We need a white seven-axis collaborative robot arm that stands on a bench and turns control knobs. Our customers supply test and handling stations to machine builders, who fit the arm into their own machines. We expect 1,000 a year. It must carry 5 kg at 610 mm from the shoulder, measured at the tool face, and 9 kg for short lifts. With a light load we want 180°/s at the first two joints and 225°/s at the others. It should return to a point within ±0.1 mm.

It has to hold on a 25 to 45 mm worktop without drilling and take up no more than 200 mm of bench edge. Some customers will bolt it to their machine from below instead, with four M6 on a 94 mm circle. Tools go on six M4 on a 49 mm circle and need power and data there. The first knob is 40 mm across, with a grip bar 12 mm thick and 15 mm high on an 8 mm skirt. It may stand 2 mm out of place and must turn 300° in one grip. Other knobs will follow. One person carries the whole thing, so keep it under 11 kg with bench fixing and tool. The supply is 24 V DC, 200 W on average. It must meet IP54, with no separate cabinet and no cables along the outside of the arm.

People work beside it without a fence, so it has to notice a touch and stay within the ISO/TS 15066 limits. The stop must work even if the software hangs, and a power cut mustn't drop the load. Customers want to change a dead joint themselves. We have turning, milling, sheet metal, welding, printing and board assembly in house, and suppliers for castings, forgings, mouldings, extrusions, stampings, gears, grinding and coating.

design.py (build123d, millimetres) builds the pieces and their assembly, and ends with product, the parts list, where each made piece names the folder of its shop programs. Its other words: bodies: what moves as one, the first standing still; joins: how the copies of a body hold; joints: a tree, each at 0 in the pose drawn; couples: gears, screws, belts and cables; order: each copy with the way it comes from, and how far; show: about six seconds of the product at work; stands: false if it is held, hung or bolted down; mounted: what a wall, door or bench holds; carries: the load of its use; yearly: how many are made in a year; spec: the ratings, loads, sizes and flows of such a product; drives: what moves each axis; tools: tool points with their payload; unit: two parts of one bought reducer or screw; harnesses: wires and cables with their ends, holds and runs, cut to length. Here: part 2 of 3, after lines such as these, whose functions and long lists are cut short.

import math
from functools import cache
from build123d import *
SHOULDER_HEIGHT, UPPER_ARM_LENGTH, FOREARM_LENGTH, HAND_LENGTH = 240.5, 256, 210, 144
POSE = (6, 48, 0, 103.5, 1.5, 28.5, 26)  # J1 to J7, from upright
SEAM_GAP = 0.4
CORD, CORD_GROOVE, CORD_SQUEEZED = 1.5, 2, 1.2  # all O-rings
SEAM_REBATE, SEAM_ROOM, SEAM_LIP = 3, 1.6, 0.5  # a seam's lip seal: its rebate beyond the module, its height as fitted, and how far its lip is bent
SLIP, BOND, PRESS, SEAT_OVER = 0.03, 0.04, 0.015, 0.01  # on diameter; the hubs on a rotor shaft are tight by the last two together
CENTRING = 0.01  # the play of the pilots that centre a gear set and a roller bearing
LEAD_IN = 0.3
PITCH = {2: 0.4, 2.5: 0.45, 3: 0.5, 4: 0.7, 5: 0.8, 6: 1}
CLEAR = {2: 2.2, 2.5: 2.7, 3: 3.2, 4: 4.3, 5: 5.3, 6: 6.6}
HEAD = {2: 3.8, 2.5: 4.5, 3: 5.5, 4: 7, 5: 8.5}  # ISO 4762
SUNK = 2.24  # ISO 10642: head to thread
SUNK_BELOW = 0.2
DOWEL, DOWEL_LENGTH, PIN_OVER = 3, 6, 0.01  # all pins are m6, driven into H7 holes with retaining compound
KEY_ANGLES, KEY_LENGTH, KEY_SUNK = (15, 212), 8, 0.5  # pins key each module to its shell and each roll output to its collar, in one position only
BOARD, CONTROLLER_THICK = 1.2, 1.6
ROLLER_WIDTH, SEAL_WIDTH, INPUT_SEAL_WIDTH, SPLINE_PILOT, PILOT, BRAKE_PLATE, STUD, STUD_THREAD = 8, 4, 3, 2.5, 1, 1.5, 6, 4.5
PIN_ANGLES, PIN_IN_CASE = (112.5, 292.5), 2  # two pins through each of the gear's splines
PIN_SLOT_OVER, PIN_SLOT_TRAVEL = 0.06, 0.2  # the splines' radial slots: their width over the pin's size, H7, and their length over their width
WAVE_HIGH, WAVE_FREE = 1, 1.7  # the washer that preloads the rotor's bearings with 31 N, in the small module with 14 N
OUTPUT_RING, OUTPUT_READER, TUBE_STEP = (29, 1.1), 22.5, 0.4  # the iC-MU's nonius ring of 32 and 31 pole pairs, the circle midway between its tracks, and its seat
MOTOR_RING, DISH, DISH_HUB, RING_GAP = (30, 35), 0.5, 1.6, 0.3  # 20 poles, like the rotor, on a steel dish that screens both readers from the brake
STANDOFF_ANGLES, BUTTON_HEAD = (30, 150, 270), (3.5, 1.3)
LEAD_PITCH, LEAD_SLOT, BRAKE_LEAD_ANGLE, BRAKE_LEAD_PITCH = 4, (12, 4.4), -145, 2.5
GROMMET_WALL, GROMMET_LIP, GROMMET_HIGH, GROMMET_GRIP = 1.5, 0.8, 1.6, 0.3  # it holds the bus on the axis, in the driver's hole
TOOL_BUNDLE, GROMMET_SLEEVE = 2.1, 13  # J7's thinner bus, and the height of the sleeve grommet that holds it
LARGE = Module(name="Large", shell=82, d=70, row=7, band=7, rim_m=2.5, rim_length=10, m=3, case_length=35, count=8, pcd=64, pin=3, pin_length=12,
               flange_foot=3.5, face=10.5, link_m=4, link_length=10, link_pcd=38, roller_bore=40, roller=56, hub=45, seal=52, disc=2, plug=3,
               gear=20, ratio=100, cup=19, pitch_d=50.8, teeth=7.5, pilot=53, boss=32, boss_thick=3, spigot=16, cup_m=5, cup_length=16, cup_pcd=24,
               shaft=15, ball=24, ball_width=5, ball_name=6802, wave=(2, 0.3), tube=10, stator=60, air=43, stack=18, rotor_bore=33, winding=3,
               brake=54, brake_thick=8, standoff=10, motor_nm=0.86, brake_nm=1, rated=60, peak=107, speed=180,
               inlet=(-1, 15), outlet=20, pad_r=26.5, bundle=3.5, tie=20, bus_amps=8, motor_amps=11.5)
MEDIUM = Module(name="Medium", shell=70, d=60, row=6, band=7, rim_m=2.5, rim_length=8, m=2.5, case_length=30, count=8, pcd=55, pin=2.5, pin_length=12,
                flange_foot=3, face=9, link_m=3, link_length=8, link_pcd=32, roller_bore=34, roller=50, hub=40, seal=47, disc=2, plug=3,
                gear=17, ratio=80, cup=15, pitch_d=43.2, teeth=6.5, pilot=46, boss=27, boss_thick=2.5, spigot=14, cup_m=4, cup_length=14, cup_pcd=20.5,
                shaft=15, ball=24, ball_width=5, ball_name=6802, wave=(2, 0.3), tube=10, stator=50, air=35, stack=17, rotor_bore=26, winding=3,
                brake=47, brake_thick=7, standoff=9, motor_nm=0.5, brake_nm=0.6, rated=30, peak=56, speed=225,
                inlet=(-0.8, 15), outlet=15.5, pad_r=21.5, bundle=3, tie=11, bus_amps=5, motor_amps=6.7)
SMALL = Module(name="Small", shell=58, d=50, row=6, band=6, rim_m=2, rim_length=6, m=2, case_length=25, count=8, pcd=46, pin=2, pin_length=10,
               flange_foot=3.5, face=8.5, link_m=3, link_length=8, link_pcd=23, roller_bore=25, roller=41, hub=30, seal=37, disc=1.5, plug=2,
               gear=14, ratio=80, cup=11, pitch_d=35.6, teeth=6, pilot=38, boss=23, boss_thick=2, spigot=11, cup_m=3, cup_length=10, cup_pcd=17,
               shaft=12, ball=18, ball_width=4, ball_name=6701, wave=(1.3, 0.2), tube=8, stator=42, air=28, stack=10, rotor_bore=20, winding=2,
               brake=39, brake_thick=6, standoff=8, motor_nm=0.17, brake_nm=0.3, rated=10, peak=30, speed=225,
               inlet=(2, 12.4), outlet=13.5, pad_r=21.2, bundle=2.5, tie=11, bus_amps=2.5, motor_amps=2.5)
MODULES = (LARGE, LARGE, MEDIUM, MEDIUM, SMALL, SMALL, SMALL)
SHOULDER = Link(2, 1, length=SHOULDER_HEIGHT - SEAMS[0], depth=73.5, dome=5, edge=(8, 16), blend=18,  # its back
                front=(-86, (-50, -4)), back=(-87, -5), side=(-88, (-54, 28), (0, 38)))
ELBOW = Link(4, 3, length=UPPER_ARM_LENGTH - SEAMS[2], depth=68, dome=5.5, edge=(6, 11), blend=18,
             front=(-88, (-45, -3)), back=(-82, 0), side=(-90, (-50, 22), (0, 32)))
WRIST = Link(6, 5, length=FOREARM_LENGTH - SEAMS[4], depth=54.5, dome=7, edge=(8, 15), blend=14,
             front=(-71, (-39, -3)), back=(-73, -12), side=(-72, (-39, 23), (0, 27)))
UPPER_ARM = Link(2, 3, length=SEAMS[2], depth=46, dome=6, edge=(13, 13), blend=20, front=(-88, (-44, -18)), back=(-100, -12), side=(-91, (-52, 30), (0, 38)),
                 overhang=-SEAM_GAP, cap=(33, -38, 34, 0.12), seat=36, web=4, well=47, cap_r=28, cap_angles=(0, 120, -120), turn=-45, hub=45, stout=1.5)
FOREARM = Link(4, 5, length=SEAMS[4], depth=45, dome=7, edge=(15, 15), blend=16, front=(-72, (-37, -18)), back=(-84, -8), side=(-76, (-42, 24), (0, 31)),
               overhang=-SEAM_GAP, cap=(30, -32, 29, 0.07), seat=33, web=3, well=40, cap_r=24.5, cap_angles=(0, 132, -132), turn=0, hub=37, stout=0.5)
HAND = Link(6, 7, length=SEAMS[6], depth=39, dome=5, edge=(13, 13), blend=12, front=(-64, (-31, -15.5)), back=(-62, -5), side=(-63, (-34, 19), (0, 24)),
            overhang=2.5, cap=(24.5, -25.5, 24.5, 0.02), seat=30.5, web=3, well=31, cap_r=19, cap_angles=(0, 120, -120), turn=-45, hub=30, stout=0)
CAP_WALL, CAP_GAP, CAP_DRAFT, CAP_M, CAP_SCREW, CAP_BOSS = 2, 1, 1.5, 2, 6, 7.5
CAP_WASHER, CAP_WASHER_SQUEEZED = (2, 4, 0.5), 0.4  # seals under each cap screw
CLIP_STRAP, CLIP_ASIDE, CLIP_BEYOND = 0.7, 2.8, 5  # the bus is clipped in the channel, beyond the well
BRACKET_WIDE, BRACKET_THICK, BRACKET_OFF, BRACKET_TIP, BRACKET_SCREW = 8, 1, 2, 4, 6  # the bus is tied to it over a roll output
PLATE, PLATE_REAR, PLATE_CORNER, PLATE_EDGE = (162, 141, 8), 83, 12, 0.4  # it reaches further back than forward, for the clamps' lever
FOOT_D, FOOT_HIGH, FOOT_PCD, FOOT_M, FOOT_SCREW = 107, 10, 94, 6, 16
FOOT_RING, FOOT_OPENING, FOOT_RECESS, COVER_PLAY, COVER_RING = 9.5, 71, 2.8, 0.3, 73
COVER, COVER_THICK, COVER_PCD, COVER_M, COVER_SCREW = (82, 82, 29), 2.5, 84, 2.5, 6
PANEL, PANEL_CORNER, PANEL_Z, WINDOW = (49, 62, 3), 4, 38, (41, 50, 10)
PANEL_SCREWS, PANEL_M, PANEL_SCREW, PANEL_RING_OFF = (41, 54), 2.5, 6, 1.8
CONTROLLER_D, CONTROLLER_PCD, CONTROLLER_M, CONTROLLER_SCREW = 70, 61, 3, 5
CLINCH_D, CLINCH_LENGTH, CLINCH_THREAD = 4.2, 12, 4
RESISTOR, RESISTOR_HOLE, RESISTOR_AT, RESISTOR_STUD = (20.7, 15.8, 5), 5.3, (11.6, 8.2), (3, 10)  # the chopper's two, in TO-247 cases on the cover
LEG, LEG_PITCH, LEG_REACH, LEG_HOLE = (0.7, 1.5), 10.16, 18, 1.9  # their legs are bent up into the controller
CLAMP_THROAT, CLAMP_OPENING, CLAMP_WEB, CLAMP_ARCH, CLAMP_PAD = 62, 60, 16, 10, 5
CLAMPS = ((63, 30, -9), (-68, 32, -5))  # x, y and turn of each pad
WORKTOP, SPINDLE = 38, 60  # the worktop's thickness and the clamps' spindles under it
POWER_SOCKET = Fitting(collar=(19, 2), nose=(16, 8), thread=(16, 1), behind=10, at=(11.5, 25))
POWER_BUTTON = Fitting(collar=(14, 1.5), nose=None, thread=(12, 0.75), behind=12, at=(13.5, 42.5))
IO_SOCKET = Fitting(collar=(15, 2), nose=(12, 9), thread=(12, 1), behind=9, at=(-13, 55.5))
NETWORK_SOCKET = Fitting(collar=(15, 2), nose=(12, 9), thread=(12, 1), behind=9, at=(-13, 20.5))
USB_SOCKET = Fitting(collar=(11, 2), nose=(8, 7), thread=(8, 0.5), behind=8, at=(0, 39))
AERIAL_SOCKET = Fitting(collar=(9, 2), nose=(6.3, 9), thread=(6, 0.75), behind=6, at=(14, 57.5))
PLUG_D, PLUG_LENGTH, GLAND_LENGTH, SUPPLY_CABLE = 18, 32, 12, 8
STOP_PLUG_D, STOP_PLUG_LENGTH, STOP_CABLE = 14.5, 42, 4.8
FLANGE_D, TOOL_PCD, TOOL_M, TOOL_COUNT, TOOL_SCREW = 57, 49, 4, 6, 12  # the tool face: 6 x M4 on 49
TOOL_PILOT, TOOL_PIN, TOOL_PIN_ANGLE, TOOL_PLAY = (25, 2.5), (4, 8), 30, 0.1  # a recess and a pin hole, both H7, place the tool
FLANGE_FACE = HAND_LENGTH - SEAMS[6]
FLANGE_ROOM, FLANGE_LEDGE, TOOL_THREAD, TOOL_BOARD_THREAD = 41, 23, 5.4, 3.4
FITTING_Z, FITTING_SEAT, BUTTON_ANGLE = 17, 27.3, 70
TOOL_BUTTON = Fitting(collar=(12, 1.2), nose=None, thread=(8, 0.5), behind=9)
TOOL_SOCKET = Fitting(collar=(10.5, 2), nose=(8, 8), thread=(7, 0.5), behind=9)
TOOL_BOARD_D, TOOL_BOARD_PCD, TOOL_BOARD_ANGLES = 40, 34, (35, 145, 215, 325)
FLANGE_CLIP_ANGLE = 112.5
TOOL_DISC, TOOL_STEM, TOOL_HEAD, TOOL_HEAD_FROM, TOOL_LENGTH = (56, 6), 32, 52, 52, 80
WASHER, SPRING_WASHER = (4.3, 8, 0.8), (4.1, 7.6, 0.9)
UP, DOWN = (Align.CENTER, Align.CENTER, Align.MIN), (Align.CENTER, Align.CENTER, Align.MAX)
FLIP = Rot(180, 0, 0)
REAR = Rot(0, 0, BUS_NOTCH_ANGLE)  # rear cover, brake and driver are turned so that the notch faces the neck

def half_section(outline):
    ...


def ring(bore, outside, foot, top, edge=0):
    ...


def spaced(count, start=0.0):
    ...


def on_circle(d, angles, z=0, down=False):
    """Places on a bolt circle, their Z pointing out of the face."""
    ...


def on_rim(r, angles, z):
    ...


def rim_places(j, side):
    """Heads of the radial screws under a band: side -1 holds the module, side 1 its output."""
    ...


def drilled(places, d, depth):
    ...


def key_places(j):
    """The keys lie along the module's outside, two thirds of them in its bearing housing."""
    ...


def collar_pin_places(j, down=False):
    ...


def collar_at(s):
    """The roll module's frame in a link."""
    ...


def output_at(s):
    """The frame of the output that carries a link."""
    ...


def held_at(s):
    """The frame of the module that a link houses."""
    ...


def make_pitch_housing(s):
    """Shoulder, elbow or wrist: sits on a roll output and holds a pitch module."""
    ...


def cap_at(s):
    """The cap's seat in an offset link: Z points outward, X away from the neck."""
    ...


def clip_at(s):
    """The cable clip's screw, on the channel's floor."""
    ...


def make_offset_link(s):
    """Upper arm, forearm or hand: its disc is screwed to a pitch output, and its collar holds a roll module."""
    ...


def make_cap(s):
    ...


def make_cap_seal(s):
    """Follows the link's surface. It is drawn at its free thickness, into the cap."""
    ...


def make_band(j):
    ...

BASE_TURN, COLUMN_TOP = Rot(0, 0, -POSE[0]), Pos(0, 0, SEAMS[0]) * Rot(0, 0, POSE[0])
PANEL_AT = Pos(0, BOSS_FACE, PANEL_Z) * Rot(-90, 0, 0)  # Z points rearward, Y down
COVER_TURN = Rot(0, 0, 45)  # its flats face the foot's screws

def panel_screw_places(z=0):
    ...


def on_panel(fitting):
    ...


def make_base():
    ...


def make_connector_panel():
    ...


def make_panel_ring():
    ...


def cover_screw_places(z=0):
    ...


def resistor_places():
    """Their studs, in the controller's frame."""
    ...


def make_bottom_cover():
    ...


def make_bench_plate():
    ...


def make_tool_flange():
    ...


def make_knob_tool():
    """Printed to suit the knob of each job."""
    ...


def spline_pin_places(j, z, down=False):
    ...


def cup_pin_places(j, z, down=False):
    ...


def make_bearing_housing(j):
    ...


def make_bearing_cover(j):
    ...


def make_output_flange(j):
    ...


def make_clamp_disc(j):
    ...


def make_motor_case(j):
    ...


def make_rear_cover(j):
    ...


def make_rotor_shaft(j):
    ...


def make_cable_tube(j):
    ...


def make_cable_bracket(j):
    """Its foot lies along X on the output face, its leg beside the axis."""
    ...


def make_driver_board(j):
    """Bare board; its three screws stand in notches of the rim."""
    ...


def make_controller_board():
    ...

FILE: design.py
def make_tool_board():
    with BuildPart() as board:
        Cylinder(TOOL_BOARD_D / 2, BOARD, align=UP)
        drilled(on_circle(TOOL_BOARD_PCD, TOOL_BOARD_ANGLES, BOARD), CLEAR[2], BOARD)
    return board.part


# ---------------------------------------------------------------- joint modules, bought pieces
def make_round(outline):
    with BuildPart() as piece:
        revolve(half_section(outline))
    return piece.part


def make_roller_outer_ring(j):
    track, mid = (j.roller + j.roller_bore) / 4 + 0.1, j.roller_top - ROLLER_WIDTH / 2
    return make_round([(track, j.roller_top), (j.roller / 2, j.roller_top, 0.4), (j.roller / 2, j.roller_foot, 0.4), (track, j.roller_foot), (track, mid - 2), (track + 2, mid), (track, mid + 2)])


def make_roller_inner_ring(j):
    track, mid = (j.roller + j.roller_bore) / 4 - 0.1, j.roller_top - ROLLER_WIDTH / 2  # the rollers are one ridge on this ring
    return make_round([(j.roller_bore / 2, j.roller_top, 0.4), (track, j.roller_top), (track, mid + 2.15), (track + 2.15, mid), (track, mid - 2.15), (track, j.roller_foot), (j.roller_bore / 2, j.roller_foot, 0.4)])


def make_lip_seal(shaft, bore, back, mouth):
    """Its open side, the mouth, faces the grease."""
    out, lip, third, way = bore / 2, shaft / 2, (bore - shaft) / 6, math.copysign(1, back - mouth)
    return make_round([(lip + 0.6 * third, back), (out, back), (out, mouth, LEAD_IN), (out - third, mouth), (out - third, back - way), (lip + 1.2 * third, back - way),
                       (lip + 0.8 * third, mouth + 0.6 * way), (lip, mouth + 0.6 * way), (lip, mouth + 1.2 * way)])


def make_output_seal(j):
    return make_lip_seal(j.hub, j.seal, j.roller_top + SEAL_WIDTH, j.roller_top)


def make_input_seal(j):
    """It turns with the wave generator and runs on the cable tube."""
    return make_lip_seal(j.tube, j.shaft, j.shaft_top, j.wave_top)


def make_seam_ring(j):
    """A V-ring, open outward. Its heel is tight in the fixed shell; its greased lip, drawn free, wipes the turning shell's face at z = 0 with a few newtons."""
    inner, outer, heel = j.r + 1.2, j.r + SEAM_REBATE + 0.04, 0.6 - SEAM_ROOM
    return make_round([(inner + 0.9, SEAM_LIP), (inner + 1.1, SEAM_LIP - 0.2), (inner + 0.5, heel), (outer, heel), (outer, -SEAM_ROOM), (inner, -SEAM_ROOM), (inner, heel)])


# Its pilot alone centres each spline. The pins stand in radial slots, and bear on their flanks when a shock overcomes the screws' grip.
def make_circular_spline(j):
    top, pilot, bore = j.housing_foot + SPLINE_PILOT, (j.pilot - CENTRING) / 2, j.pitch_d / 2 + 0.05
    with BuildPart() as spline:
        revolve(half_section([(bore, top), (pilot, top, LEAD_IN), (pilot, j.housing_foot), (j.r - 0.1, j.housing_foot), (j.r - 0.1, j.case_top), (pilot, j.case_top), (pilot, j.cup_foot, LEAD_IN), (bore, j.cup_foot)]))
        drilled(on_circle(j.pcd, spaced(j.count), j.housing_foot), CLEAR[j.m], j.teeth)
        with BuildSketch(Plane.XY.offset(j.housing_foot)):
            with Locations(*spline_pin_places(j, 0)):
                SlotCenterToCenter(PIN_SLOT_TRAVEL, j.pin + PIN_SLOT_OVER)
        extrude(amount=-j.teeth, mode=Mode.SUBTRACT)
    return spline.part


def make_flexspline(j):
    r, boss, top, foot = j.pitch_d / 2 - 0.1, j.boss / 2, j.cup_top, j.cup_foot + 0.3
    with BuildPart() as cup:
        revolve(half_section([(j.spigot / 2, top), (boss, top), (boss, top - 0.5), (r - 0.3, top - 0.5, 1), (r - 0.3, foot + j.teeth + 0.5), (r, foot + j.teeth), (r, foot), (r - 0.8, foot),
                              (r - 0.8, top - 1, 0.7), (boss, top - 1), (boss, j.boss_foot), (j.spigot / 2, j.boss_foot)]))
        drilled(on_circle(j.cup_pcd, spaced(j.count), top), CLEAR[j.cup_m], j.boss_thick)
        with BuildSketch(Plane.XY.offset(top)):
            with Locations(*cup_pin_places(j, 0)):
                SlotCenterToCenter(PIN_SLOT_TRAVEL, j.pin + PIN_SLOT_OVER)
        extrude(amount=-j.boss_thick, mode=Mode.SUBTRACT)
    return cup.part


def make_wave_generator(j):
    r, top, foot = j.pitch_d / 2 - 1, j.wave_top, j.cup_foot + 0.5  # the cam's oval, a few tenths, is drawn round
    return make_round([((j.shaft - PRESS) / 2, top, LEAD_IN), (r - 4, top), (r - 4, top - 1), (r - 1.2, top - 1), (r - 1.2, top), (r, top, LEAD_IN), (r, foot), (r - 1.2, foot), (r - 1.2, foot + 1),
                       (r - 4, foot + 1), (r - 4, foot), (j.shaft / 2 + 1, foot), (j.shaft / 2 + 1, j.ball_top), ((j.shaft - PRESS) / 2, j.ball_top, LEAD_IN)])


def make_stator(j):
    with BuildPart() as stator:
        revolve(half_section(ring(j.air, j.stator, j.stack_foot, j.stack_top, LEAD_IN)))
        with Locations((0, 0, j.stack_foot)):
            with PolarLocations(j.air / 2, 18):
                Box(2.4, 1.2, j.stack, align=UP, mode=Mode.SUBTRACT)  # slot mouths
    return stator.part


def make_windings(j):
    inner, outer = j.air + 2.6, j.stator - 3.6
    with BuildPart() as windings:
        for foot, end in ((j.stack_top, j.stack_top + j.winding), (j.stack_foot - j.winding, j.stack_foot - j.winding)):
            revolve(half_section(ring(inner, outer, foot, foot + j.winding, 0.6)))
            with Locations((0, 0, end)):
                with PolarLocations((inner + outer) / 4, 18, 10):
                    Box(10, 0.8, j.winding, mode=Mode.SUBTRACT)  # between the coils
    return windings.part


def make_rotor(j):
    with BuildPart() as rotor:
        revolve(half_section(ring(j.rotor_bore, j.air - 1, j.stack_foot + 1, j.stack_top, LEAD_IN)))
        with Locations((0, 0, j.stack_foot)):
            with PolarLocations(j.air / 2, 20):
                Box(4, 0.5, j.stack, align=UP, mode=Mode.SUBTRACT)  # between the magnets
    return rotor.part


def make_ball_inner_ring(j):
    return make_round(ring(j.shaft, (2 * j.shaft + j.ball) / 3 + 0.5, 0, j.ball_width, LEAD_IN))


def make_ball_outer_ring(j):
    return make_round(ring((2 * j.shaft + j.ball) / 3 + 0.6, j.ball, 0, j.ball_width, LEAD_IN))


def make_brake_magnet(j):
    """Flange and coil, then the sprung armature, the disc's gap and the pressure plate."""
    r, bore, flange, plate, gap = j.brake / 2, j.ball / 2 - 1, j.back - BRAKE_PLATE, j.brake_foot + 1, j.lead_r - LEAD_SLOT[1] / 2 - 0.2
    with BuildPart() as brake:
        revolve(half_section([(j.ball / 2, j.back), (j.r - 0.15, j.back), (j.r - 0.15, flange), (r, flange), (r, j.brake_foot, LEAD_IN), (bore, j.brake_foot), (bore, plate), (gap, plate),
                              (gap, plate + 1.2), (bore, plate + 1.2), (bore, j.ball_foot), (j.ball / 2, j.ball_foot)]))
        drilled(on_circle(j.pcd, STANDOFF_ANGLES, j.back), CLEAR[2], BRAKE_PLATE)
        with BuildSketch(Plane.XY.offset(j.brake_foot)):  # the motor's leads pass here
            with Locations((LEAD_SLOT[1] / 2 - j.lead_r, 0)):
                RectangleRounded(j.r, LEAD_SLOT[0], 2, align=(Align.MAX, Align.CENTER))
        extrude(amount=j.brake_thick, mode=Mode.SUBTRACT)
        with Locations(*on_circle(j.brake + 2, [BRAKE_LEAD_ANGLE], flange)):
            Box(5, 5, 1, align=DOWN)  # the coil's leads leave here
    return brake.part


def brake_square(j, play=0.0):
    side = j.shaft + 1.6 + play
    return Rectangle(side, side) & Circle(j.ball / 2 - 1.3 + play)


def make_brake_hub(j):
    """It is pressed on against the rear bearing's inner ring."""
    square, foot = brake_square(j), j.shaft_foot + DISH_HUB
    with BuildPart() as hub:
        with Locations((0, 0, foot)):
            Cylinder(j.shaft / 2 + 0.7, j.ball_foot - foot, align=UP)
        extrude(Pos(0, 0, foot) * square, amount=j.ball_foot - foot - 0.5)
        drilled([Pos(0, 0, j.ball_foot)], j.shaft - PRESS, j.brake_thick)
    return hub.part


def make_brake_disc(j):
    """It slides on the hub's square, and so finds the middle of its gap."""
    square = brake_square(j, 0.06)
    with BuildPart() as disc:
        with BuildSketch(Plane.XY.offset(j.brake_foot + 1.15)):
            Circle(j.lead_r - LEAD_SLOT[1] / 2 - 0.6)
            add(square, mode=Mode.SUBTRACT)
        extrude(amount=0.9)
    return disc.part


def make_motor_encoder_ring(j):
    bore, hub, (inner, outer), top = (j.shaft + SEAT_OVER + BOND) / 2, j.shaft / 2 + 1.2, MOTOR_RING, j.shaft_foot + DISH_HUB
    return make_round([(bore, top, 0.2), (hub, top), (hub, j.shaft_foot + DISH), (outer / 2, j.shaft_foot + DISH), (outer / 2, j.code), (inner / 2, j.code), (inner / 2, j.shaft_foot), (bore, j.shaft_foot)])


def make_output_encoder_ring(j):
    return make_round(ring(j.tube - 2 * TUBE_STEP + SLIP, OUTPUT_RING[0], j.code, j.code + OUTPUT_RING[1]))


# ---------------------------------------------------------------- standard parts
@cache
def make_screw(m, length, sunk=False):
    """ISO 4762 cap screw, or ISO 10642 countersunk screw."""
    head = [(0, 0), (SUNK * m / 2, 0), (m / 2, m / 2 - SUNK * m / 2)] if sunk else [(0, m), (HEAD[m] / 2, m, m / 10), (HEAD[m] / 2, 0), (m / 2, 0)]
    with BuildPart() as screw:
        revolve(half_section([*head, (m / 2, -length, m / 10), (0, -length)]))
        with BuildSketch(Plane.XY.offset(head[0][1])):
            RegularPolygon((0.32 if sunk else 0.39) * m, 6, major_radius=False)
        extrude(amount=-(0.44 if sunk else 0.55) * m, mode=Mode.SUBTRACT)
    return screw.part


def make_button_screw(m, length):
    across, high = BUTTON_HEAD
    with BuildPart() as screw:
        with BuildSketch(Plane.XZ):
            with BuildLine():
                Polyline((m / 2, high), (0, high), (0, -length), (m / 2, -length), (m / 2, 0), (across / 2, 0), (across / 2, 0.3))
                RadiusArc((m / 2, high), (across / 2, 0.3), m)
            make_face()
        revolve(axis=Axis.Z)
        with BuildSketch(Plane.XY.offset(high)):
            RegularPolygon(0.32 * m, 6, major_radius=False)
        extrude(amount=-0.44 * m, mode=Mode.SUBTRACT)
    return screw.part


def make_dowel(d=DOWEL, length=DOWEL_LENGTH):
    r = (d + PIN_OVER) / 2
    return make_round([(0, length), (r, length, d / 10), (r, 0, d / 10), (0, 0)])


def make_clinch_stud():  # its head, which is pressed flush into the sheet, is left out
    m, length = RESISTOR_STUD
    return make_round([(0, length), (m / 2, length, 0.12 * m), (m / 2, 0), (0, 0)])


def make_thin_nut(m, flats):
    """ISO 4035."""
    with BuildPart() as nut:
        with BuildSketch():
            RegularPolygon(flats / 2, 6, major_radius=False)
            Circle(m / 2, mode=Mode.SUBTRACT)
        extrude(amount=m / 2)
    return nut.part


def make_chopper_resistor():
    (long, wide, high), (thick, broad), top = RESISTOR, LEG, CLINCH_LENGTH - COVER_THICK + CONTROLLER_THICK + 1.2
    near, far, under = LEG_REACH - thick / 2, LEG_REACH + thick / 2, high / 2
    with BuildPart() as resistor:
        with Locations((long / 2 - RESISTOR_HOLE, 0)):
            Box(long, wide, high, align=UP)
        with BuildSketch(Plane.XZ.offset(LEG_PITCH / 2), Plane.XZ.offset(-LEG_PITCH / 2)):
            Polygon((0, under), (far, under), (far, top), (near, top), (near, under + thick), (0, under + thick), align=None)
        extrude(amount=broad / 2, both=True)
        drilled([Pos(0, 0, high)], 3.6, high)
    return resistor.part


def make_standoff(m, flats, length, stud):
    with BuildPart() as standoff:
        with BuildSketch():
            RegularPolygon(flats / 2, 6, major_radius=False, rotation=30)
        extrude(amount=length)
        drilled([Pos(0, 0, length)], m, 5)
        Cylinder(m / 2, stud, align=DOWN)
    return standoff.part


def make_clinch_standoff():  # its head, which is pressed flush into the sheet, is left out
    floor = CLINCH_LENGTH - CLINCH_THREAD
    return make_round([(0, floor), (CONTROLLER_M / 2, floor), (CONTROLLER_M / 2, CLINCH_LENGTH), (CLINCH_D / 2, CLINCH_LENGTH, 0.2), (CLINCH_D / 2, 0), (0, 0)])


def make_o_ring(bore):
    with BuildPart() as o_ring:
        Torus((bore + CORD) / 2, CORD / 2)
    return o_ring.part


def make_wave_washer(j):
    (wide, thick), outer, turns = j.wave, j.ball / 2 - 0.2, [math.radians(a) for a in spaced(36)]
    rims = [Edge.make_spline([(r * math.cos(t), r * math.sin(t), j.ball_top + (WAVE_HIGH - thick) * (1 + math.cos(3 * t)) / 2) for t in turns], periodic=True) for r in (outer - wide, outer)]
    with BuildPart() as washer:
        extrude(Face.make_surface_from_curves(*rims), amount=thick, dir=(0, 0, 1))
    return washer.part


def make_grommet(j):
    bore, waist, top = (j.bundle - GROMMET_GRIP) / 2, j.bundle / 2 + GROMMET_WALL, BOARD + GROMMET_HIGH
    lip = waist + GROMMET_LIP
    return make_round([(bore, top, 0.6), (lip, top, 0.6), (lip, BOARD), (waist, BOARD), (waist, 0), (lip, 0), (lip, -GROMMET_LIP, 0.5), (bore, -GROMMET_LIP, 0.5)])


def make_sleeve_grommet(j):
    """J7's grommet grips at its tip only, so that the wires twist inside the sleeve as well."""
    bore, waist, neck = (TOOL_BUNDLE - GROMMET_GRIP) / 2, j.bundle / 2 + GROMMET_WALL, GROMMET_SLEEVE - GROMMET_HIGH
    lip, room, top = waist + GROMMET_LIP, waist - 1, BOARD + GROMMET_HIGH
    return make_round([(bore, GROMMET_SLEEVE, 0.3), (room, GROMMET_SLEEVE), (waist, neck - 1), (waist, top), (lip, top, 0.6), (lip, BOARD), (waist, BOARD), (waist, 0),
                       (lip, 0), (lip, -GROMMET_LIP, 0.5), (room, -GROMMET_LIP, 0.5), (room, neck - 1), (bore, neck)])


def make_cable_clip(j, m=2):
    centre = (2 * CLIP_ASIDE, j.bundle / 2 + CLIP_STRAP)
    with BuildPart() as clip:
        with BuildSketch(Plane.YZ):
            with Locations((-m, 0)):
                Rectangle(m + centre[0] + 0.5, 2 * CLIP_STRAP, align=Align.MIN)
            with Locations(centre):
                Circle(centre[1] - 0.01)
                Circle(j.bundle / 2, mode=Mode.SUBTRACT)
        extrude(amount=m, both=True)
        drilled([Pos(0, 0, 2 * CLIP_STRAP)], CLEAR[m], 2 * CLIP_STRAP)
    return clip.part


def make_fitting(f):
    (collar, high), barrel = f.collar, f.thread[0] / 2
    if f.nose:
        nose, tip = f.nose[0] / 2, f.nose[1]
        front = [(0, high + 2), (nose - 1, high + 2), (nose - 1, tip), (nose, tip, LEAD_IN), (nose, high)]
    else:
        front = [(0, high), (collar * 0.28, high), (collar * 0.28, high - 0.4), (collar * 0.38, high - 0.4), (collar * 0.38, high)]  # the lit ring
    return make_round([*front, (collar / 2, high, 0.4), (collar / 2, 0), (barrel, 0), (barrel, -f.behind, 0.5), (0, -f.behind)])


def make_tool_socket():
    shell, (across, tip), floor = make_fitting(TOOL_SOCKET), TOOL_SOCKET.nose, TOOL_SOCKET.collar[1] + 2
    with BuildPart() as socket:
        add(shell)
        with Locations((0, 0, floor)):
            Cylinder(across / 2 - 1.5, tip - 1 - floor, align=UP)  # the insert
        drilled([Pos(0, 0, tip - 1), *on_circle(3.2, spaced(5), tip - 1)], 0.9, 3)
    return socket.part


def make_power_plug():
    r, nose, deep = PLUG_D / 2, POWER_SOCKET.nose[0] / 2, POWER_SOCKET.nose[1] - POWER_SOCKET.collar[1]
    return make_round([(0, PLUG_LENGTH - 8), (r - 4, PLUG_LENGTH - 8), (r - 4, PLUG_LENGTH), (r - 1.5, PLUG_LENGTH), (r - 1.5, 12), (r, 12, 0.5), (r, 0), (nose, 0), (nose, deep), (0, deep)])


def make_stop_plug():
    r, nose, deep = STOP_PLUG_D / 2, IO_SOCKET.nose[0] / 2, IO_SOCKET.nose[1] - IO_SOCKET.collar[1]
    return make_round([(0, STOP_PLUG_LENGTH), (STOP_CABLE / 2 + 1, STOP_PLUG_LENGTH), (r - 1, 30), (r - 1, 12), (r, 12, 0.5), (r, 0), (nose, 0), (nose, deep), (0, deep)])


def make_cable_gland():
    bore = SUPPLY_CABLE / 2
    return make_round([(bore, GLAND_LENGTH), (bore + 1.5, GLAND_LENGTH), (PLUG_D / 2 - 1.5, 4), (PLUG_D / 2 - 1.5, 0, LEAD_IN), (bore, 0)])


def make_clamp_frame():
    """Forged G-clamp; the fixed pad bears on z = 0, and the frame reaches back along Y."""
    jaw, top, back = -CLAMP_OPENING - CLAMP_PAD, CLAMP_ARCH + CLAMP_WEB, CLAMP_THROAT + CLAMP_WEB
    with BuildPart() as clamp:
        with BuildSketch(Plane.YZ) as frame:
            Polygon((-8, 4), (9, 4), (20, CLAMP_ARCH), (CLAMP_THROAT, CLAMP_ARCH), (CLAMP_THROAT, jaw), (-10, jaw), (-10, jaw - CLAMP_WEB),
                    (back, jaw - CLAMP_WEB), (back, top), (12, top), align=None)
            fillet(frame.vertices().group_by(Axis.X)[-1], 32)
            fillet(frame.vertices().filter_by(lambda v: abs(v.X - CLAMP_THROAT) < 0.01), 16)
            fillet(frame.vertices().filter_by(lambda v: abs(v.X - 12) < 0.01), 36)
        extrude(amount=6.5, both=True)
        fillet(clamp.faces().filter_by(Axis.X).edges(), 2.5)
        with BuildSketch():
            RectangleRounded(20, 22, 5)
        extrude(amount=7, taper=8)
        drilled([Pos(0, 0, jaw)], 8, CLAMP_WEB)
    return clamp.part


def make_clamp_spindle():
    with BuildPart() as spindle:
        Cylinder(10, CLAMP_PAD, align=DOWN)
        Cylinder(4, SPINDLE, align=DOWN)
        with Locations((0, 0, 5 - SPINDLE)):
            Cylinder(2, 50, rotation=(90, 0, 0))
    return spindle.part


# ---------------------------------------------------------------- where everything stands
LINKS = (SHOULDER, UPPER_ARM, ELBOW, FOREARM, WRIST, HAND)
WORKTOP_AT = Pos(0, 0, SPINDLE + WORKTOP)
PLATE_TOP = WORKTOP_AT * Pos(0, 0, PLATE[2])
BASE_AT = PLATE_TOP * BASE_TURN
LINK_AT, HELD, OUTPUT = [], [BASE_AT * COLUMN_TOP], []  # each link, each module's case and each module's output
frame = BASE_AT
for link, angle, rise in zip(LINKS, POSE, (SHOULDER_HEIGHT, 0, UPPER_ARM_LENGTH, 0, FOREARM_LENGTH, 0)):
    frame = frame * Pos(0, 0, rise) * (Rot(angle, 0, 0) if link.offset else Rot(0, 0, angle))
    LINK_AT.append(frame * Rot(0, 180 * link.offset, 0))
    OUTPUT.append(LINK_AT[-1] * output_at(link))
    HELD.append(LINK_AT[-1] * held_at(link))
OUTPUT.append(LINK_AT[-1] * collar_at(HAND) * Rot(0, 0, POSE[6]))
FLANGE_AT, COVER_AT, REAR_AT = OUTPUT[6], BASE_AT * COVER_TURN * Pos(0, 0, FOOT_RECESS - COVER_THICK), BASE_AT * PANEL_AT
CONTROLLER_AT = COVER_AT * COVER_TURN.inverse() * Pos(0, 0, CLINCH_LENGTH)
CORD_DEEP = CORD_SQUEEZED - CORD / 2  # from the face that squeezes an O-ring to its middle
TOOL_BOARD_AT = FLANGE_AT * Pos(0, 0, FLANGE_LEDGE) * FLIP
PLUG_AT = REAR_AT * on_panel(POWER_SOCKET) * Pos(0, 0, POWER_SOCKET.collar[1])
STOP_PLUG_AT = REAR_AT * on_panel(IO_SOCKET) * Pos(0, 0, IO_SOCKET.collar[1])
FLANGE_CLIP_AT = FLANGE_AT * on_circle(SMALL.link_pcd, [FLANGE_CLIP_ANGLE], SMALL.face)[0] * Rot(0, 0, -90)
RESISTORS_AT = [CONTROLLER_AT * place * Pos(0, 0, COVER_THICK - CLINCH_LENGTH) for place in resistor_places()]
SEAM_FACES = [at * Pos(0, 0, end + SEAM_GAP) for at, end in zip(HELD, [-SEAM_GAP] * 6 + [HAND.overhang])]
PITCHES = (1, 3, 5)


def rims(j):
    """The rows of radial screws of one size, each under a band: (joint, side, frame)."""
    return [(k, side, at[k]) for k in range(7) if MODULES[k] is j for side, at in ((-1, HELD), (1, OUTPUT)) if side < 0 or k not in PITCHES]


def cup_screw_places(j):
    return on_circle(j.cup_pcd, spaced(j.count), j.boss_foot, True)

def case_screw_places(j):
    return on_circle(j.pcd, spaced(j.count), j.cover_top)


def collar_pins(j):
    return [OUTPUT[k] * place * Pos(0, 0, -DOWEL_LENGTH / 2) for k, side, _ in rims(j) if side > 0 for place in collar_pin_places(j)]


def ball_places(j):
    return [Pos(0, 0, j.ball_top - j.ball_width), Pos(0, 0, j.ball_foot)]


def rear_places(j):
    return [REAR]


def standoff_places(j):
    return [REAR * p for p in on_circle(j.pcd, STANDOFF_ANGLES, j.back - BRAKE_PLATE, True)]


def driver_places(j):
    return [REAR * Pos(0, 0, j.board) * FLIP]


def driver_screw_places(j):
    return [REAR * p for p in on_circle(j.pcd, STANDOFF_ANGLES, j.board - BOARD, True)]


def link_screw_places(k):
    j = MODULES[k]
    return [OUTPUT[k] * p for p in on_circle(j.link_pcd, spaced(j.count, 0.5), j.face + LINKS[k].web)]


def cap_screw_places(z):
    return [LINK_AT[k] * cap_at(LINKS[k]) * p for k in PITCHES for p in on_circle(2 * LINKS[k].cap_r, LINKS[k].cap_angles, z)]


def bracket_at(k):
    return OUTPUT[k] * Pos(0, 0, MODULES[k].face) * Rot(0, 0, 180 / MODULES[k].count)


def copies(piece, places):
    return [place * piece for place in places]


def fitted(j, frames, piece, places=lambda j: [Pos()]):
    """A piece's copies in all modules of one size."""
    return copies(piece, [at * place for at, size in zip(frames, MODULES) if size is j for place in places(j)])


if __name__ == "__main__":
    assembly = Compound(children=[
        WORKTOP_AT * make_bench_plate(),  # Bench plate-1
        *copies(make_clamp_frame(), [PLATE_TOP * Pos(x, y) * Rot(0, 0, turn) for x, y, turn in CLAMPS]),  # Clamp frame
        *copies(make_clamp_spindle(), [WORKTOP_AT * Pos(x, y, -WORKTOP) for x, y, _ in CLAMPS]),  # Clamp spindle
        BASE_AT * make_base(),  # Base-1
        *copies(make_screw(FOOT_M, FOOT_SCREW, True), [WORKTOP_AT * BASE_TURN * p for p in on_circle(FOOT_PCD, spaced(4, 0.5), SUNK_BELOW, True)]),  # Foot screw
        COVER_AT * make_bottom_cover(),  # Bottom cover-1
        COVER_AT * Pos(0, 0, COVER_THICK + CORD_DEEP) * make_o_ring(COVER_RING),  # Cover ring-1
        *copies(make_screw(COVER_M, COVER_SCREW, True), [COVER_AT * p for p in cover_screw_places()]),  # Cover screw
        *copies(make_clinch_standoff(), [COVER_AT * p for p in on_circle(CONTROLLER_PCD, spaced(4))]),  # Controller standoff
        *copies(make_clinch_stud(), [at * Pos(0, 0, -COVER_THICK) for at in RESISTORS_AT]),  # Resistor stud
        *copies(make_chopper_resistor(), RESISTORS_AT),  # Chopper resistor
        *copies(make_thin_nut(RESISTOR_STUD[0], 5.5), [at * Pos(0, 0, RESISTOR[2]) for at in RESISTORS_AT]),  # Resistor nut
        CONTROLLER_AT * make_controller_board(),  # Controller board-1
        *copies(make_screw(CONTROLLER_M, CONTROLLER_SCREW), [CONTROLLER_AT * p for p in on_circle(CONTROLLER_PCD, spaced(4, 0.5), CONTROLLER_THICK)]),  # Controller screw
        REAR_AT * make_connector_panel(),  # Connector panel-1
        REAR_AT * Pos(0, 0, -CORD_DEEP) * make_panel_ring(),  # Panel ring-1
        *copies(make_screw(PANEL_M, PANEL_SCREW), [REAR_AT * p for p in panel_screw_places(PANEL[2])]),  # Panel screw
        REAR_AT * on_panel(POWER_SOCKET) * make_fitting(POWER_SOCKET),  # Power socket-1
        REAR_AT * on_panel(POWER_BUTTON) * make_fitting(POWER_BUTTON),  # Power button-1
        REAR_AT * on_panel(IO_SOCKET) * make_fitting(IO_SOCKET),  # IO socket-1
        REAR_AT * on_panel(NETWORK_SOCKET) * make_fitting(NETWORK_SOCKET),  # Network socket-1
        REAR_AT * on_panel(USB_SOCKET) * make_fitting(USB_SOCKET),  # USB socket-1
        REAR_AT * on_panel(AERIAL_SOCKET) * make_fitting(AERIAL_SOCKET),  # Aerial socket-1
        PLUG_AT * make_power_plug(),  # Power plug-1
        PLUG_AT * Pos(0, 0, PLUG_LENGTH) * make_cable_gland(),  # Cable gland-1
        STOP_PLUG_AT * make_stop_plug(),  # Stop plug-1
        LINK_AT[0] * make_pitch_housing(SHOULDER),  # Shoulder housing-1
        LINK_AT[1] * make_offset_link(UPPER_ARM),  # Upper arm-1
        LINK_AT[2] * make_pitch_housing(ELBOW),  # Elbow housing-1
        LINK_AT[3] * make_offset_link(FOREARM),  # Forearm-1
        LINK_AT[4] * make_pitch_housing(WRIST),  # Wrist housing-1
        LINK_AT[5] * make_offset_link(HAND),  # Hand link-1
        LINK_AT[1] * cap_at(UPPER_ARM) * make_cap(UPPER_ARM),  # Shoulder cap-1
        LINK_AT[3] * cap_at(FOREARM) * make_cap(FOREARM),  # Elbow cap-1
        LINK_AT[5] * cap_at(HAND) * make_cap(HAND),  # Wrist cap-1
        LINK_AT[1] * cap_at(UPPER_ARM) * make_cap_seal(UPPER_ARM),  # Shoulder cap seal-1
        LINK_AT[3] * cap_at(FOREARM) * make_cap_seal(FOREARM),  # Elbow cap seal-1
        LINK_AT[5] * cap_at(HAND) * make_cap_seal(HAND),  # Wrist cap seal-1
        *copies(make_screw(CAP_M, CAP_SCREW), cap_screw_places(CAP_WALL + CAP_WASHER_SQUEEZED)),  # Cap screw
        *copies(make_round(ring(*CAP_WASHER[:2], 0, CAP_WASHER[2])), cap_screw_places(CAP_WALL)),  # Cap sealing washer
        *copies(make_dowel(), [OUTPUT[k] * Pos(MODULES[k].link_pcd / 2, 0, MODULES[k].face - DOWEL_LENGTH / 2) for k in PITCHES]),  # Dowel
        *copies(make_screw(2, 4), [LINK_AT[k] * clip_at(LINKS[k]) * Pos(0, 0, 2 * CLIP_STRAP) for k in PITCHES]),  # Clip screw
        FLANGE_CLIP_AT * make_cable_clip(SMALL, SMALL.link_m),  # Flange cable clip-1
        FLANGE_CLIP_AT * Pos(0, 0, 2 * CLIP_STRAP) * make_screw(SMALL.link_m, BRACKET_SCREW),  # Flange clip screw-1
        FLANGE_AT * make_tool_flange(),  # Tool flange-1
        FLANGE_AT * on_rim(FITTING_SEAT, [0], FITTING_Z)[0] * make_tool_socket(),  # Tool socket-1
        *copies(make_fitting(TOOL_BUTTON), [FLANGE_AT * p for p in on_rim(FITTING_SEAT, (BUTTON_ANGLE, -BUTTON_ANGLE), FITTING_Z)]),  # Teach button
        TOOL_BOARD_AT * make_tool_board(),  # Tool board-1
        *copies(make_screw(2, 4), [TOOL_BOARD_AT * p for p in on_circle(TOOL_BOARD_PCD, TOOL_BOARD_ANGLES, BOARD)]),  # Tool board screw
        FLANGE_AT * on_circle(TOOL_PCD, [TOOL_PIN_ANGLE], FLANGE_FACE - TOOL_PIN[1] / 2)[0] * make_dowel(*TOOL_PIN),  # Tool pin-1
        FLANGE_AT * Pos(0, 0, FLANGE_FACE) * Rot(0, 0, -POSE[6]) * make_knob_tool(),  # Knob tool-1
        *copies(make_round(ring(*WASHER[:2], 0, WASHER[2])), [FLANGE_AT * p for p in on_circle(TOOL_PCD, spaced(TOOL_COUNT), FLANGE_FACE + TOOL_DISC[1])]),  # Tool washer
        *copies(make_round(ring(*SPRING_WASHER[:2], 0, SPRING_WASHER[2])), [FLANGE_AT * p for p in on_circle(TOOL_PCD, spaced(TOOL_COUNT), FLANGE_FACE + TOOL_DISC[1] + WASHER[2])]),  # Tool lock washer
        *copies(make_screw(TOOL_M, TOOL_SCREW), [FLANGE_AT * p for p in on_circle(TOOL_PCD, spaced(TOOL_COUNT), FLANGE_FACE + TOOL_DISC[1] + WASHER[2] + SPRING_WASHER[2])]),  # Tool screw
        *fitted(LARGE, HELD, make_bearing_housing(LARGE)),  # Large bearing housing
        *fitted(LARGE, HELD, make_bearing_cover(LARGE)),  # Large bearing cover
        *fitted(LARGE, HELD, make_output_seal(LARGE)),  # Large lip seal
        *fitted(LARGE, HELD, make_input_seal(LARGE)),  # Large input seal
        *fitted(LARGE, HELD, make_dowel(DOWEL, KEY_LENGTH), lambda j: [place * FLIP for place in key_places(j)]),  # Large key pin
        *fitted(LARGE, HELD, make_dowel(LARGE.pin, LARGE.pin_length), lambda j: spline_pin_places(j, j.case_top - PIN_IN_CASE)),  # Large spline pin
        *fitted(LARGE, OUTPUT, make_dowel(LARGE.pin, LARGE.pin_length), lambda j: cup_pin_places(j, j.boss_foot)),  # Large flexspline pin
        *copies(make_dowel(LARGE.pin), collar_pins(LARGE)),  # Large collar pin
        *fitted(LARGE, HELD, make_roller_outer_ring(LARGE)),  # Large roller outer ring
        *fitted(LARGE, OUTPUT, make_roller_inner_ring(LARGE)),  # Large roller inner ring
        *fitted(LARGE, OUTPUT, make_output_flange(LARGE)),  # Large output flange
        *fitted(LARGE, OUTPUT, make_cable_tube(LARGE)),  # Large cable tube
        *fitted(LARGE, OUTPUT, make_clamp_disc(LARGE)),  # Large clamp disc
        *fitted(LARGE, OUTPUT, make_flexspline(LARGE)),  # Large flexspline
        *fitted(LARGE, OUTPUT, make_screw(LARGE.cup_m, LARGE.cup_length), cup_screw_places),  # Large flexspline screw
        *fitted(LARGE, HELD, make_circular_spline(LARGE)),  # Large circular spline
        *fitted(LARGE, HELD, make_wave_generator(LARGE)),  # Large wave generator
        *fitted(LARGE, HELD, make_motor_case(LARGE)),  # Large motor case
        *fitted(LARGE, HELD, make_screw(LARGE.m, LARGE.case_length), case_screw_places),  # Large case screw
        *fitted(LARGE, HELD, make_stator(LARGE)),  # Large stator
        *fitted(LARGE, HELD, make_windings(LARGE)),  # Large windings
        *fitted(LARGE, HELD, make_rotor(LARGE)),  # Large rotor
        *fitted(LARGE, HELD, make_rotor_shaft(LARGE)),  # Large rotor shaft
        *fitted(LARGE, HELD, make_ball_inner_ring(LARGE), ball_places),  # Large ball inner ring
        *fitted(LARGE, HELD, make_ball_outer_ring(LARGE), ball_places),  # Large ball outer ring
        *fitted(LARGE, HELD, make_wave_washer(LARGE)),  # Large wave washer
        *fitted(LARGE, HELD, make_rear_cover(LARGE), rear_places),  # Large rear cover
        *fitted(LARGE, HELD, make_brake_magnet(LARGE), rear_places),  # Large brake magnet
        *fitted(LARGE, HELD, make_brake_disc(LARGE)),  # Large brake disc
        *fitted(LARGE, HELD, make_brake_hub(LARGE)),  # Large brake hub
        *fitted(LARGE, HELD, make_motor_encoder_ring(LARGE)),  # Large motor encoder ring
        *fitted(LARGE, OUTPUT, make_output_encoder_ring(LARGE)),  # Large output encoder ring
        *fitted(LARGE, HELD, make_standoff(2, 3.2, LARGE.standoff, STUD), standoff_places),  # Large standoff
        *fitted(LARGE, HELD, make_driver_board(LARGE), driver_places),  # Large driver board
        *fitted(LARGE, HELD, make_grommet(LARGE), driver_places),  # Large grommet
        *fitted(LARGE, HELD, make_button_screw(2, 4), driver_screw_places),  # Large driver screw
        *copies(make_screw(LARGE.rim_m, LARGE.rim_length, True), [at * p for _, side, at in rims(LARGE) for p in rim_places(LARGE, side)]),  # Large rim screw
        *copies(make_band(LARGE), [at * Pos(0, 0, side * LARGE.row) for _, side, at in rims(LARGE)]),  # Large band
        *fitted(LARGE, SEAM_FACES, make_seam_ring(LARGE)),  # Large seam ring
        *copies(make_screw(LARGE.link_m, LARGE.link_length), link_screw_places(1)),  # Large link screw
        LINK_AT[1] * clip_at(UPPER_ARM) * make_cable_clip(LARGE),  # Large cable clip-1
        bracket_at(0) * make_cable_bracket(LARGE),  # Large cable bracket-1
        bracket_at(0) * Pos(LARGE.link_pcd / 2, 0, BRACKET_THICK) * make_screw(LARGE.link_m, BRACKET_SCREW),  # Large bracket screw-1
        *fitted(MEDIUM, HELD, make_bearing_housing(MEDIUM)),  # Medium bearing housing
        *fitted(MEDIUM, HELD, make_bearing_cover(MEDIUM)),  # Medium bearing cover
        *fitted(MEDIUM, HELD, make_output_seal(MEDIUM)),  # Medium lip seal
        *fitted(MEDIUM, HELD, make_input_seal(MEDIUM)),  # Medium input seal
        *fitted(MEDIUM, HELD, make_dowel(DOWEL, KEY_LENGTH), lambda j: [place * FLIP for place in key_places(j)]),  # Medium key pin
        *fitted(MEDIUM, HELD, make_dowel(MEDIUM.pin, MEDIUM.pin_length), lambda j: spline_pin_places(j, j.case_top - PIN_IN_CASE)),  # Medium spline pin
        *fitted(MEDIUM, OUTPUT, make_dowel(MEDIUM.pin, MEDIUM.pin_length), lambda j: cup_pin_places(j, j.boss_foot)),  # Medium flexspline pin
        *copies(make_dowel(MEDIUM.pin), collar_pins(MEDIUM)),  # Medium collar pin
        *fitted(MEDIUM, HELD, make_roller_outer_ring(MEDIUM)),  # Medium roller outer ring
        *fitted(MEDIUM, OUTPUT, make_roller_inner_ring(MEDIUM)),  # Medium roller inner ring
        *fitted(MEDIUM, OUTPUT, make_output_flange(MEDIUM)),  # Medium output flange
        *fitted(MEDIUM, OUTPUT, make_cable_tube(MEDIUM)),  # Medium cable tube
        *fitted(MEDIUM, OUTPUT, make_clamp_disc(MEDIUM)),  # Medium clamp disc
        *fitted(MEDIUM, OUTPUT, make_flexspline(MEDIUM)),  # Medium flexspline
        *fitted(MEDIUM, OUTPUT, make_screw(MEDIUM.cup_m, MEDIUM.cup_length), cup_screw_places),  # Medium flexspline screw
        *fitted(MEDIUM, HELD, make_circular_spline(MEDIUM)),  # Medium circular spline
        *fitted(MEDIUM, HELD, make_wave_generator(MEDIUM)),  # Medium wave generator
        *fitted(MEDIUM, HELD, make_motor_case(MEDIUM)),  # Medium motor case
        *fitted(MEDIUM, HELD, make_screw(MEDIUM.m, MEDIUM.case_length), case_screw_places),  # Medium case screw
        *fitted(MEDIUM, HELD, make_stator(MEDIUM)),  # Medium stator
        *fitted(MEDIUM, HELD, make_windings(MEDIUM)),  # Medium windings
        *fitted(MEDIUM, HELD, make_rotor(MEDIUM)),  # Medium rotor
        *fitted(MEDIUM, HELD, make_rotor_shaft(MEDIUM)),  # Medium rotor shaft
        *fitted(MEDIUM, HELD, make_ball_inner_ring(MEDIUM), ball_places),  # Medium ball inner ring
        *fitted(MEDIUM, HELD, make_ball_outer_ring(MEDIUM), ball_places),  # Medium ball outer ring
        *fitted(MEDIUM, HELD, make_wave_washer(MEDIUM)),  # Medium wave washer
        *fitted(MEDIUM, HELD, make_rear_cover(MEDIUM), rear_places),  # Medium rear cover
        *fitted(MEDIUM, HELD, make_brake_magnet(MEDIUM), rear_places),  # Medium brake magnet
        *fitted(MEDIUM, HELD, make_brake_disc(MEDIUM)),  # Medium brake disc
        *fitted(MEDIUM, HELD, make_brake_hub(MEDIUM)),  # Medium brake hub
        *fitted(MEDIUM, HELD, make_motor_encoder_ring(MEDIUM)),  # Medium motor encoder ring
        *fitted(MEDIUM, OUTPUT, make_output_encoder_ring(MEDIUM)),  # Medium output encoder ring
        *fitted(MEDIUM, HELD, make_standoff(2, 3.2, MEDIUM.standoff, STUD), standoff_places),  # Medium standoff
        *fitted(MEDIUM, HELD, make_driver_board(MEDIUM), driver_places),  # Medium driver board
        *fitted(MEDIUM, HELD, make_grommet(MEDIUM), driver_places),  # Medium grommet
        *fitted(MEDIUM, HELD, make_button_screw(2, 4), driver_screw_places),  # Medium driver screw
        *copies(make_screw(MEDIUM.rim_m, MEDIUM.rim_length, True), [at * p for _, side, at in rims(MEDIUM) for p in rim_places(MEDIUM, side)]),  # Medium rim screw
        *copies(make_band(MEDIUM), [at * Pos(0, 0, side * MEDIUM.row) for _, side, at in rims(MEDIUM)]),  # Medium band
        *fitted(MEDIUM, SEAM_FACES, make_seam_ring(MEDIUM)),  # Medium seam ring
        *copies(make_screw(MEDIUM.link_m, MEDIUM.link_length), link_screw_places(3)),  # Medium link screw
        LINK_AT[3] * clip_at(FOREARM) * make_cable_clip(MEDIUM),  # Medium cable clip-1
        bracket_at(2) * make_cable_bracket(MEDIUM),  # Medium cable bracket-1
        bracket_at(2) * Pos(MEDIUM.link_pcd / 2, 0, BRACKET_THICK) * make_screw(MEDIUM.link_m, BRACKET_SCREW),  # Medium bracket screw-1
        *fitted(SMALL, HELD, make_bearing_housing(SMALL)),  # Small bearing housing
        *fitted(SMALL, HELD, make_bearing_cover(SMALL)),  # Small bearing cover
        *fitted(SMALL, HELD, make_output_seal(SMALL)),  # Small lip seal
        *fitted(SMALL, HELD, make_input_seal(SMALL)),  # Small input seal
        *fitted(SMALL, HELD, make_dowel(DOWEL, KEY_LENGTH), lambda j: [place * FLIP for place in key_places(j)]),  # Small key pin
        *fitted(SMALL, HELD, make_dowel(SMALL.pin, SMALL.pin_length), lambda j: spline_pin_places(j, j.case_top - PIN_IN_CASE)),  # Small spline pin
        *fitted(SMALL, OUTPUT, make_dowel(SMALL.pin, SMALL.pin_length), lambda j: cup_pin_places(j, j.boss_foot)),  # Small flexspline pin
        *copies(make_dowel(SMALL.pin), collar_pins(SMALL)),  # Small collar pin
        *fitted(SMALL, HELD, make_roller_outer_ring(SMALL)),  # Small roller outer ring
        *fitted(SMALL, OUTPUT, make_roller_inner_ring(SMALL)),  # Small roller inner ring
        *fitted(SMALL, OUTPUT, make_output_flange(SMALL)),  # Small output flange
        *fitted(SMALL, OUTPUT, make_cable_tube(SMALL)),  # Small cable tube
        *fitted(SMALL, OUTPUT, make_clamp_disc(SMALL)),  # Small clamp disc
        *fitted(SMALL, OUTPUT, make_flexspline(SMALL)),  # Small flexspline
        *fitted(SMALL, OUTPUT, make_screw(SMALL.cup_m, SMALL.cup_length), cup_screw_places),  # Small flexspline screw
        *fitted(SMALL, HELD, make_circular_spline(SMALL)),  # Small circular spline
        *fitted(SMALL, HELD, make_wave_generator(SMALL)),  # Small wave generator
        *fitted(SMALL, HELD, make_motor_case(SMALL)),  # Small motor case
        *fitted(SMALL, HELD, make_screw(SMALL.m, SMALL.case_length), case_screw_places),  # Small case screw
        *fitted(SMALL, HELD, make_stator(SMALL)),  # Small stator
        *fitted(SMALL, HELD, make_windings(SMALL)),  # Small windings
        *fitted(SMALL, HELD, make_rotor(SMALL)),  # Small rotor
        *fitted(SMALL, HELD, make_rotor_shaft(SMALL)),  # Small rotor shaft
        *fitted(SMALL, HELD, make_ball_inner_ring(SMALL), ball_places),  # Small ball inner ring
        *fitted(SMALL, HELD, make_ball_outer_ring(SMALL), ball_places),  # Small ball outer ring
        *fitted(SMALL, HELD, make_wave_washer(SMALL)),  # Small wave washer
        *fitted(SMALL, HELD, make_rear_cover(SMALL), rear_places),  # Small rear cover
        *fitted(SMALL, HELD, make_brake_magnet(SMALL), rear_places),  # Small brake magnet
        *fitted(SMALL, HELD, make_brake_disc(SMALL)),  # Small brake disc
        *fitted(SMALL, HELD, make_brake_hub(SMALL)),  # Small brake hub
        *fitted(SMALL, HELD, make_motor_encoder_ring(SMALL)),  # Small motor encoder ring
        *fitted(SMALL, OUTPUT, make_output_encoder_ring(SMALL)),  # Small output encoder ring
        *fitted(SMALL, HELD, make_standoff(2, 3.2, SMALL.standoff, STUD), standoff_places),  # Small standoff
        *fitted(SMALL, HELD, make_driver_board(SMALL), driver_places),  # Small driver board
        *fitted(SMALL, HELD[:6], make_grommet(SMALL), driver_places),  # Small grommet
        HELD[6] * driver_places(SMALL)[0] * make_sleeve_grommet(SMALL),  # Sleeve grommet-1
        *fitted(SMALL, HELD, make_button_screw(2, 4), driver_screw_places),  # Small driver screw
        *copies(make_screw(SMALL.rim_m, SMALL.rim_length, True), [at * p for _, side, at in rims(SMALL) for p in rim_places(SMALL, side)]),  # Small rim screw
        *copies(make_band(SMALL), [at * Pos(0, 0, side * SMALL.row) for _, side, at in rims(SMALL)]),  # Small band
        *fitted(SMALL, SEAM_FACES, make_seam_ring(SMALL)),  # Small seam ring
        *copies(make_screw(SMALL.link_m, SMALL.link_length), link_screw_places(5)),  # Small link screw
        LINK_AT[5] * clip_at(HAND) * make_cable_clip(SMALL),  # Small cable clip-1
        bracket_at(4) * make_cable_bracket(SMALL),  # Small cable bracket-1
        bracket_at(4) * Pos(SMALL.link_pcd / 2, 0, BRACKET_THICK) * make_screw(SMALL.link_m, BRACKET_SCREW),  # Small bracket screw-1
    ])


# ---------------------------------------------------------------- parts list, bodies and order of assembly
AXES = ("J1 base", "J2 shoulder", "J3 upper arm", "J4 elbow", "J5 forearm", "J6 wrist", "J7 flange")
BODIES = ("base", "shoulder", "upper arm", "elbow", "forearm", "wrist", "hand", "flange")
SHELLS = ("Base-1", "Shoulder housing-1", "Upper arm-1", "Elbow housing-1", "Forearm-1", "Wrist housing-1", "Hand link-1", "Tool flange-1")
CAPS = {1: "Shoulder cap-1", 3: "Elbow cap-1", 5: "Wrist cap-1"}
CAP_SEALS = {k: cap.replace("-", " seal-") for k, cap in CAPS.items()}
ALLOY, CAST, SHAFT_STEEL = "aluminium 7075-T6", "aluminium A356", "alloy steel 42CrMo4"  # the castings are aged to T6; the bar comes quenched and tempered
GRAMS = {  # of the bought pieces: large, medium, small
    "circular spline": (88, 60, 39), "flexspline": (30, 20, 11), "wave generator": (62, 36, 22), "stator": (180, 124, 55), "windings": (34, 22, 10), "rotor": (66, 45, 17),
    "roller outer ring": (38, 34, 29), "roller inner ring": (32, 27, 21), "brake magnet": (108, 70, 40), "brake disc": (9, 6, 3), "brake hub": (4, 3, 1),
    "ball inner ring": (2.5, 2.5, 1.2), "ball outer ring": (4.5, 4.5, 1.8), "wave washer": (0.3, 0.3, 0.1)}


def numbers(piece, count, before=0):
    return [f"{piece}-{before + i + 1}" for i in range(count)]


def of(k, piece, count=1):
    """The copies of a piece in joint k's module."""
    return numbers(f"{MODULES[k].name} {piece}", count, count * MODULES[:k].count(MODULES[k]))


def one(k, piece):
    return of(k, piece)[0]


def grommet_copy(k):
    return "Sleeve grommet-1" if k == 6 else one(k, "grommet")


def rim_copies(k, side):
    j = MODULES[k]
    row = [r[:2] for r in rims(j)].index((k, side))
    return numbers(f"{j.name} rim screw", j.count, row * j.count), [f"{j.name} band-{row + 1}"]


def point(at, x=0, y=0, z=0):
    return [round(v, 4) for v in (at * Pos(x, y, z)).position]


def way(at, x=0, y=0, z=1):
    return [round(v, 7) for v in (at * Pos(x, y, z)).position - at.position]


def made(name, material, finish):
    return {name: {"folder": name.lower().replace(" ", "_"), "material": material, "finish": finish}}


def unit(name, material, finish, grams, *threads):
    return {"bought": name, "material": material, "finish": finish, "grams": grams, **({"threads": list(threads)} if threads else {})}


def thread(male, d, pitch, start, end):
    return {"male": male, "d": d, "pitch": pitch, "from": [0, 0, start], "to": [0, 0, end]}


# Cap screws in the joints are of class 12.9, countersunk ones 10.9; all screws and screw-in fittings go in with a sealing thread lock.
def screw(m, length, sunk=False, finish="blackened steel"):
    return {"bought": f"{'ISO10642' if sunk else 'ISO4762'} M{m}x{length}", "finish": finish}


def dowel(d, length):
    return unit(f"hardened dowel pin ISO 8734, {d} m6 x {length}", "bearing steel", "ground steel", round(0.006 * d * d * length, 2))


def fitting(f, name, grams, finish="nickel", coupling=()):
    return unit(name, "brass", finish, grams, thread(True, *f.thread, 0, -f.behind), *coupling)

def module_pieces(j):
    # Catalogue gear sets, motors, brakes and encoders are too long for these shells. They, the two larger roller bearings, the V-rings and the slim standoffs
    # are bought to order; their sizes and ratings are estimates for joints of 60, 30 and 10 N m
    grams = {piece: row[(LARGE, MEDIUM, SMALL).index(j)] for piece, row in GRAMS.items()}
    gear = f"strain wave reducer, high-torque short cup set {j.gear}, hollow, {j.ratio} to 1, {j.rated} N m, {j.peak} N m peak"
    motor = f"frameless torque motor {j.stator} x {j.stack}, bore {j.rotor_bore}, 24 V, {j.motor_nm} N m at 3000 rpm and {j.motor_amps} A"
    roller = f"crossed roller bearing {j.roller_bore} x {j.roller} x {ROLLER_WIDTH}, width to 0/-0.075"
    brake = f"thin spring-applied brake {j.brake_nm} N m, 24 V, bore {j.shaft}, {j.brake} x {j.brake_thick}"
    units = (("circular spline", gear, "cast iron", "grey steel"), ("flexspline", gear, "alloy steel", "bright steel"), ("wave generator", gear, "bearing steel", "bright steel"),
             ("stator", motor, "electrical steel", "grey steel"), ("windings", motor, "copper", "copper"), ("rotor", motor, "steel", "nickel"),
             ("roller outer ring", roller, "bearing steel", "ground steel"), ("roller inner ring", roller, "bearing steel", "ground steel"),
             ("brake magnet", brake, "steel", "zinc steel"), ("brake disc", brake, "steel", "blackened steel"), ("brake hub", brake, "steel", "bright steel"))
    ball = f"ball bearing {j.ball_name}-2RS, {j.shaft} x {j.ball} x {j.ball_width}, rubbing seals"
    bought = {piece: unit(name, material, finish, grams[piece]) for piece, name, material, finish in units} | {
        "ball inner ring": unit(ball, "bearing steel", "ground steel", grams["ball inner ring"]), "ball outer ring": unit(ball, "bearing steel", "ground steel", grams["ball outer ring"]),
        "lip seal": unit(f"rotary lip seal G {j.hub} x {j.seal} x {SEAL_WIDTH}, NBR", "rubber NBR", "black rubber", 3),
        "input seal": unit(f"rotary lip seal {j.tube} x {j.shaft} x {INPUT_SEAL_WIDTH}, without spring, NBR", "rubber NBR", "black rubber", 0.5),
        "seam ring": unit(f"slim V-ring axial lip seal for a {j.d + 2 * SEAM_REBATE} rebate, {SEAM_ROOM + SEAM_LIP:g} high, NBR 60 Shore, greased", "rubber NBR", "white plastic", 0.4),
        "wave washer": unit(f"wave spring washer for a {j.ball} bore, {j.ball - 0.4:g} x {j.ball - 0.4 - 2 * j.wave[0]:g} x {j.wave[1]}, 3 waves, {WAVE_FREE} high when free",
                            "spring steel", "bright steel", grams["wave washer"]) | {"flexible": True},
        "grommet": unit(f"slit silicone grommet, bore {j.bundle - GROMMET_GRIP:g}, for a {j.bundle + 2 * GROMMET_WALL:g} hole in a {BOARD} panel", "silicone", "black rubber", 0.1),
        "cable clip": unit(f"nylon P-clip {j.bundle} mm, for M2", "PA6", "white plastic", 0.1),
        "motor encoder ring": unit(f"magnetic encoder ring {MOTOR_RING[1]}, 20 poles of bonded ferrite on a steel dish, bore {j.shaft}", "steel", "blackened steel", 5),
        "output encoder ring": unit(f"absolute magnetic encoder ring {OUTPUT_RING[0]}, two-track nonius 32/31 for the iC-MU, on a steel disc, bore {j.tube - 2 * TUBE_STEP}", "steel", "blackened steel", 3.7),
        "key pin": dowel(DOWEL, KEY_LENGTH), "spline pin": dowel(j.pin, j.pin_length), "flexspline pin": dowel(j.pin, j.pin_length), "collar pin": dowel(j.pin, DOWEL_LENGTH),
        "driver screw": unit("button head socket screw M2 x 4", "steel", "blackened steel", 0.15, thread(True, 2, PITCH[2], 0, -4)),
        "standoff": unit(f"male-female hexagon standoff M2 x {j.standoff} + {STUD}", "brass", "brass", 0.5, thread(True, 2, 0.4, 0, -STUD), thread(False, 2, 0.4, j.standoff, j.standoff - 5)),
        "flexspline screw": screw(j.cup_m, j.cup_length), "case screw": screw(j.m, j.case_length),
        "rim screw": screw(j.rim_m, j.rim_length, True), "link screw": screw(j.link_m, j.link_length), "bracket screw": screw(j.link_m, BRACKET_SCREW)}
    pieces = {f"{j.name} {piece}": entry for piece, entry in bought.items()}
    for piece in ("bearing housing", "bearing cover", "output flange", "clamp disc", "motor case", "rear cover"):
        pieces |= made(f"{j.name} {piece}", ALLOY, "aluminium")
    for piece, material, finish in (("rotor shaft", SHAFT_STEEL, "bright steel"), ("cable tube", "stainless steel 304", "stainless steel"), ("driver board", "FR4", "green"),
                                    ("cable bracket", "aluminium 5052-H32", "aluminium"), ("band", "silicone", "black rubber")):
        pieces |= made(f"{j.name} {piece}", material, finish)
    return pieces


POWER_PLUG = "circular power plug M16 with coupling nut and cable gland, 2 contacts, 60 V, 20 A"
CLAMP = f"forged G-clamp, {CLAMP_OPENING} opening, 60 throat"
PIECES = {
    "Panel ring": unit(f"O-ring 54 x {CORD}, NBR, laid round the window", "rubber NBR", "black rubber", 0.4), "Cover ring": {"bought": f"ORING {COVER_RING}x{CORD}"},
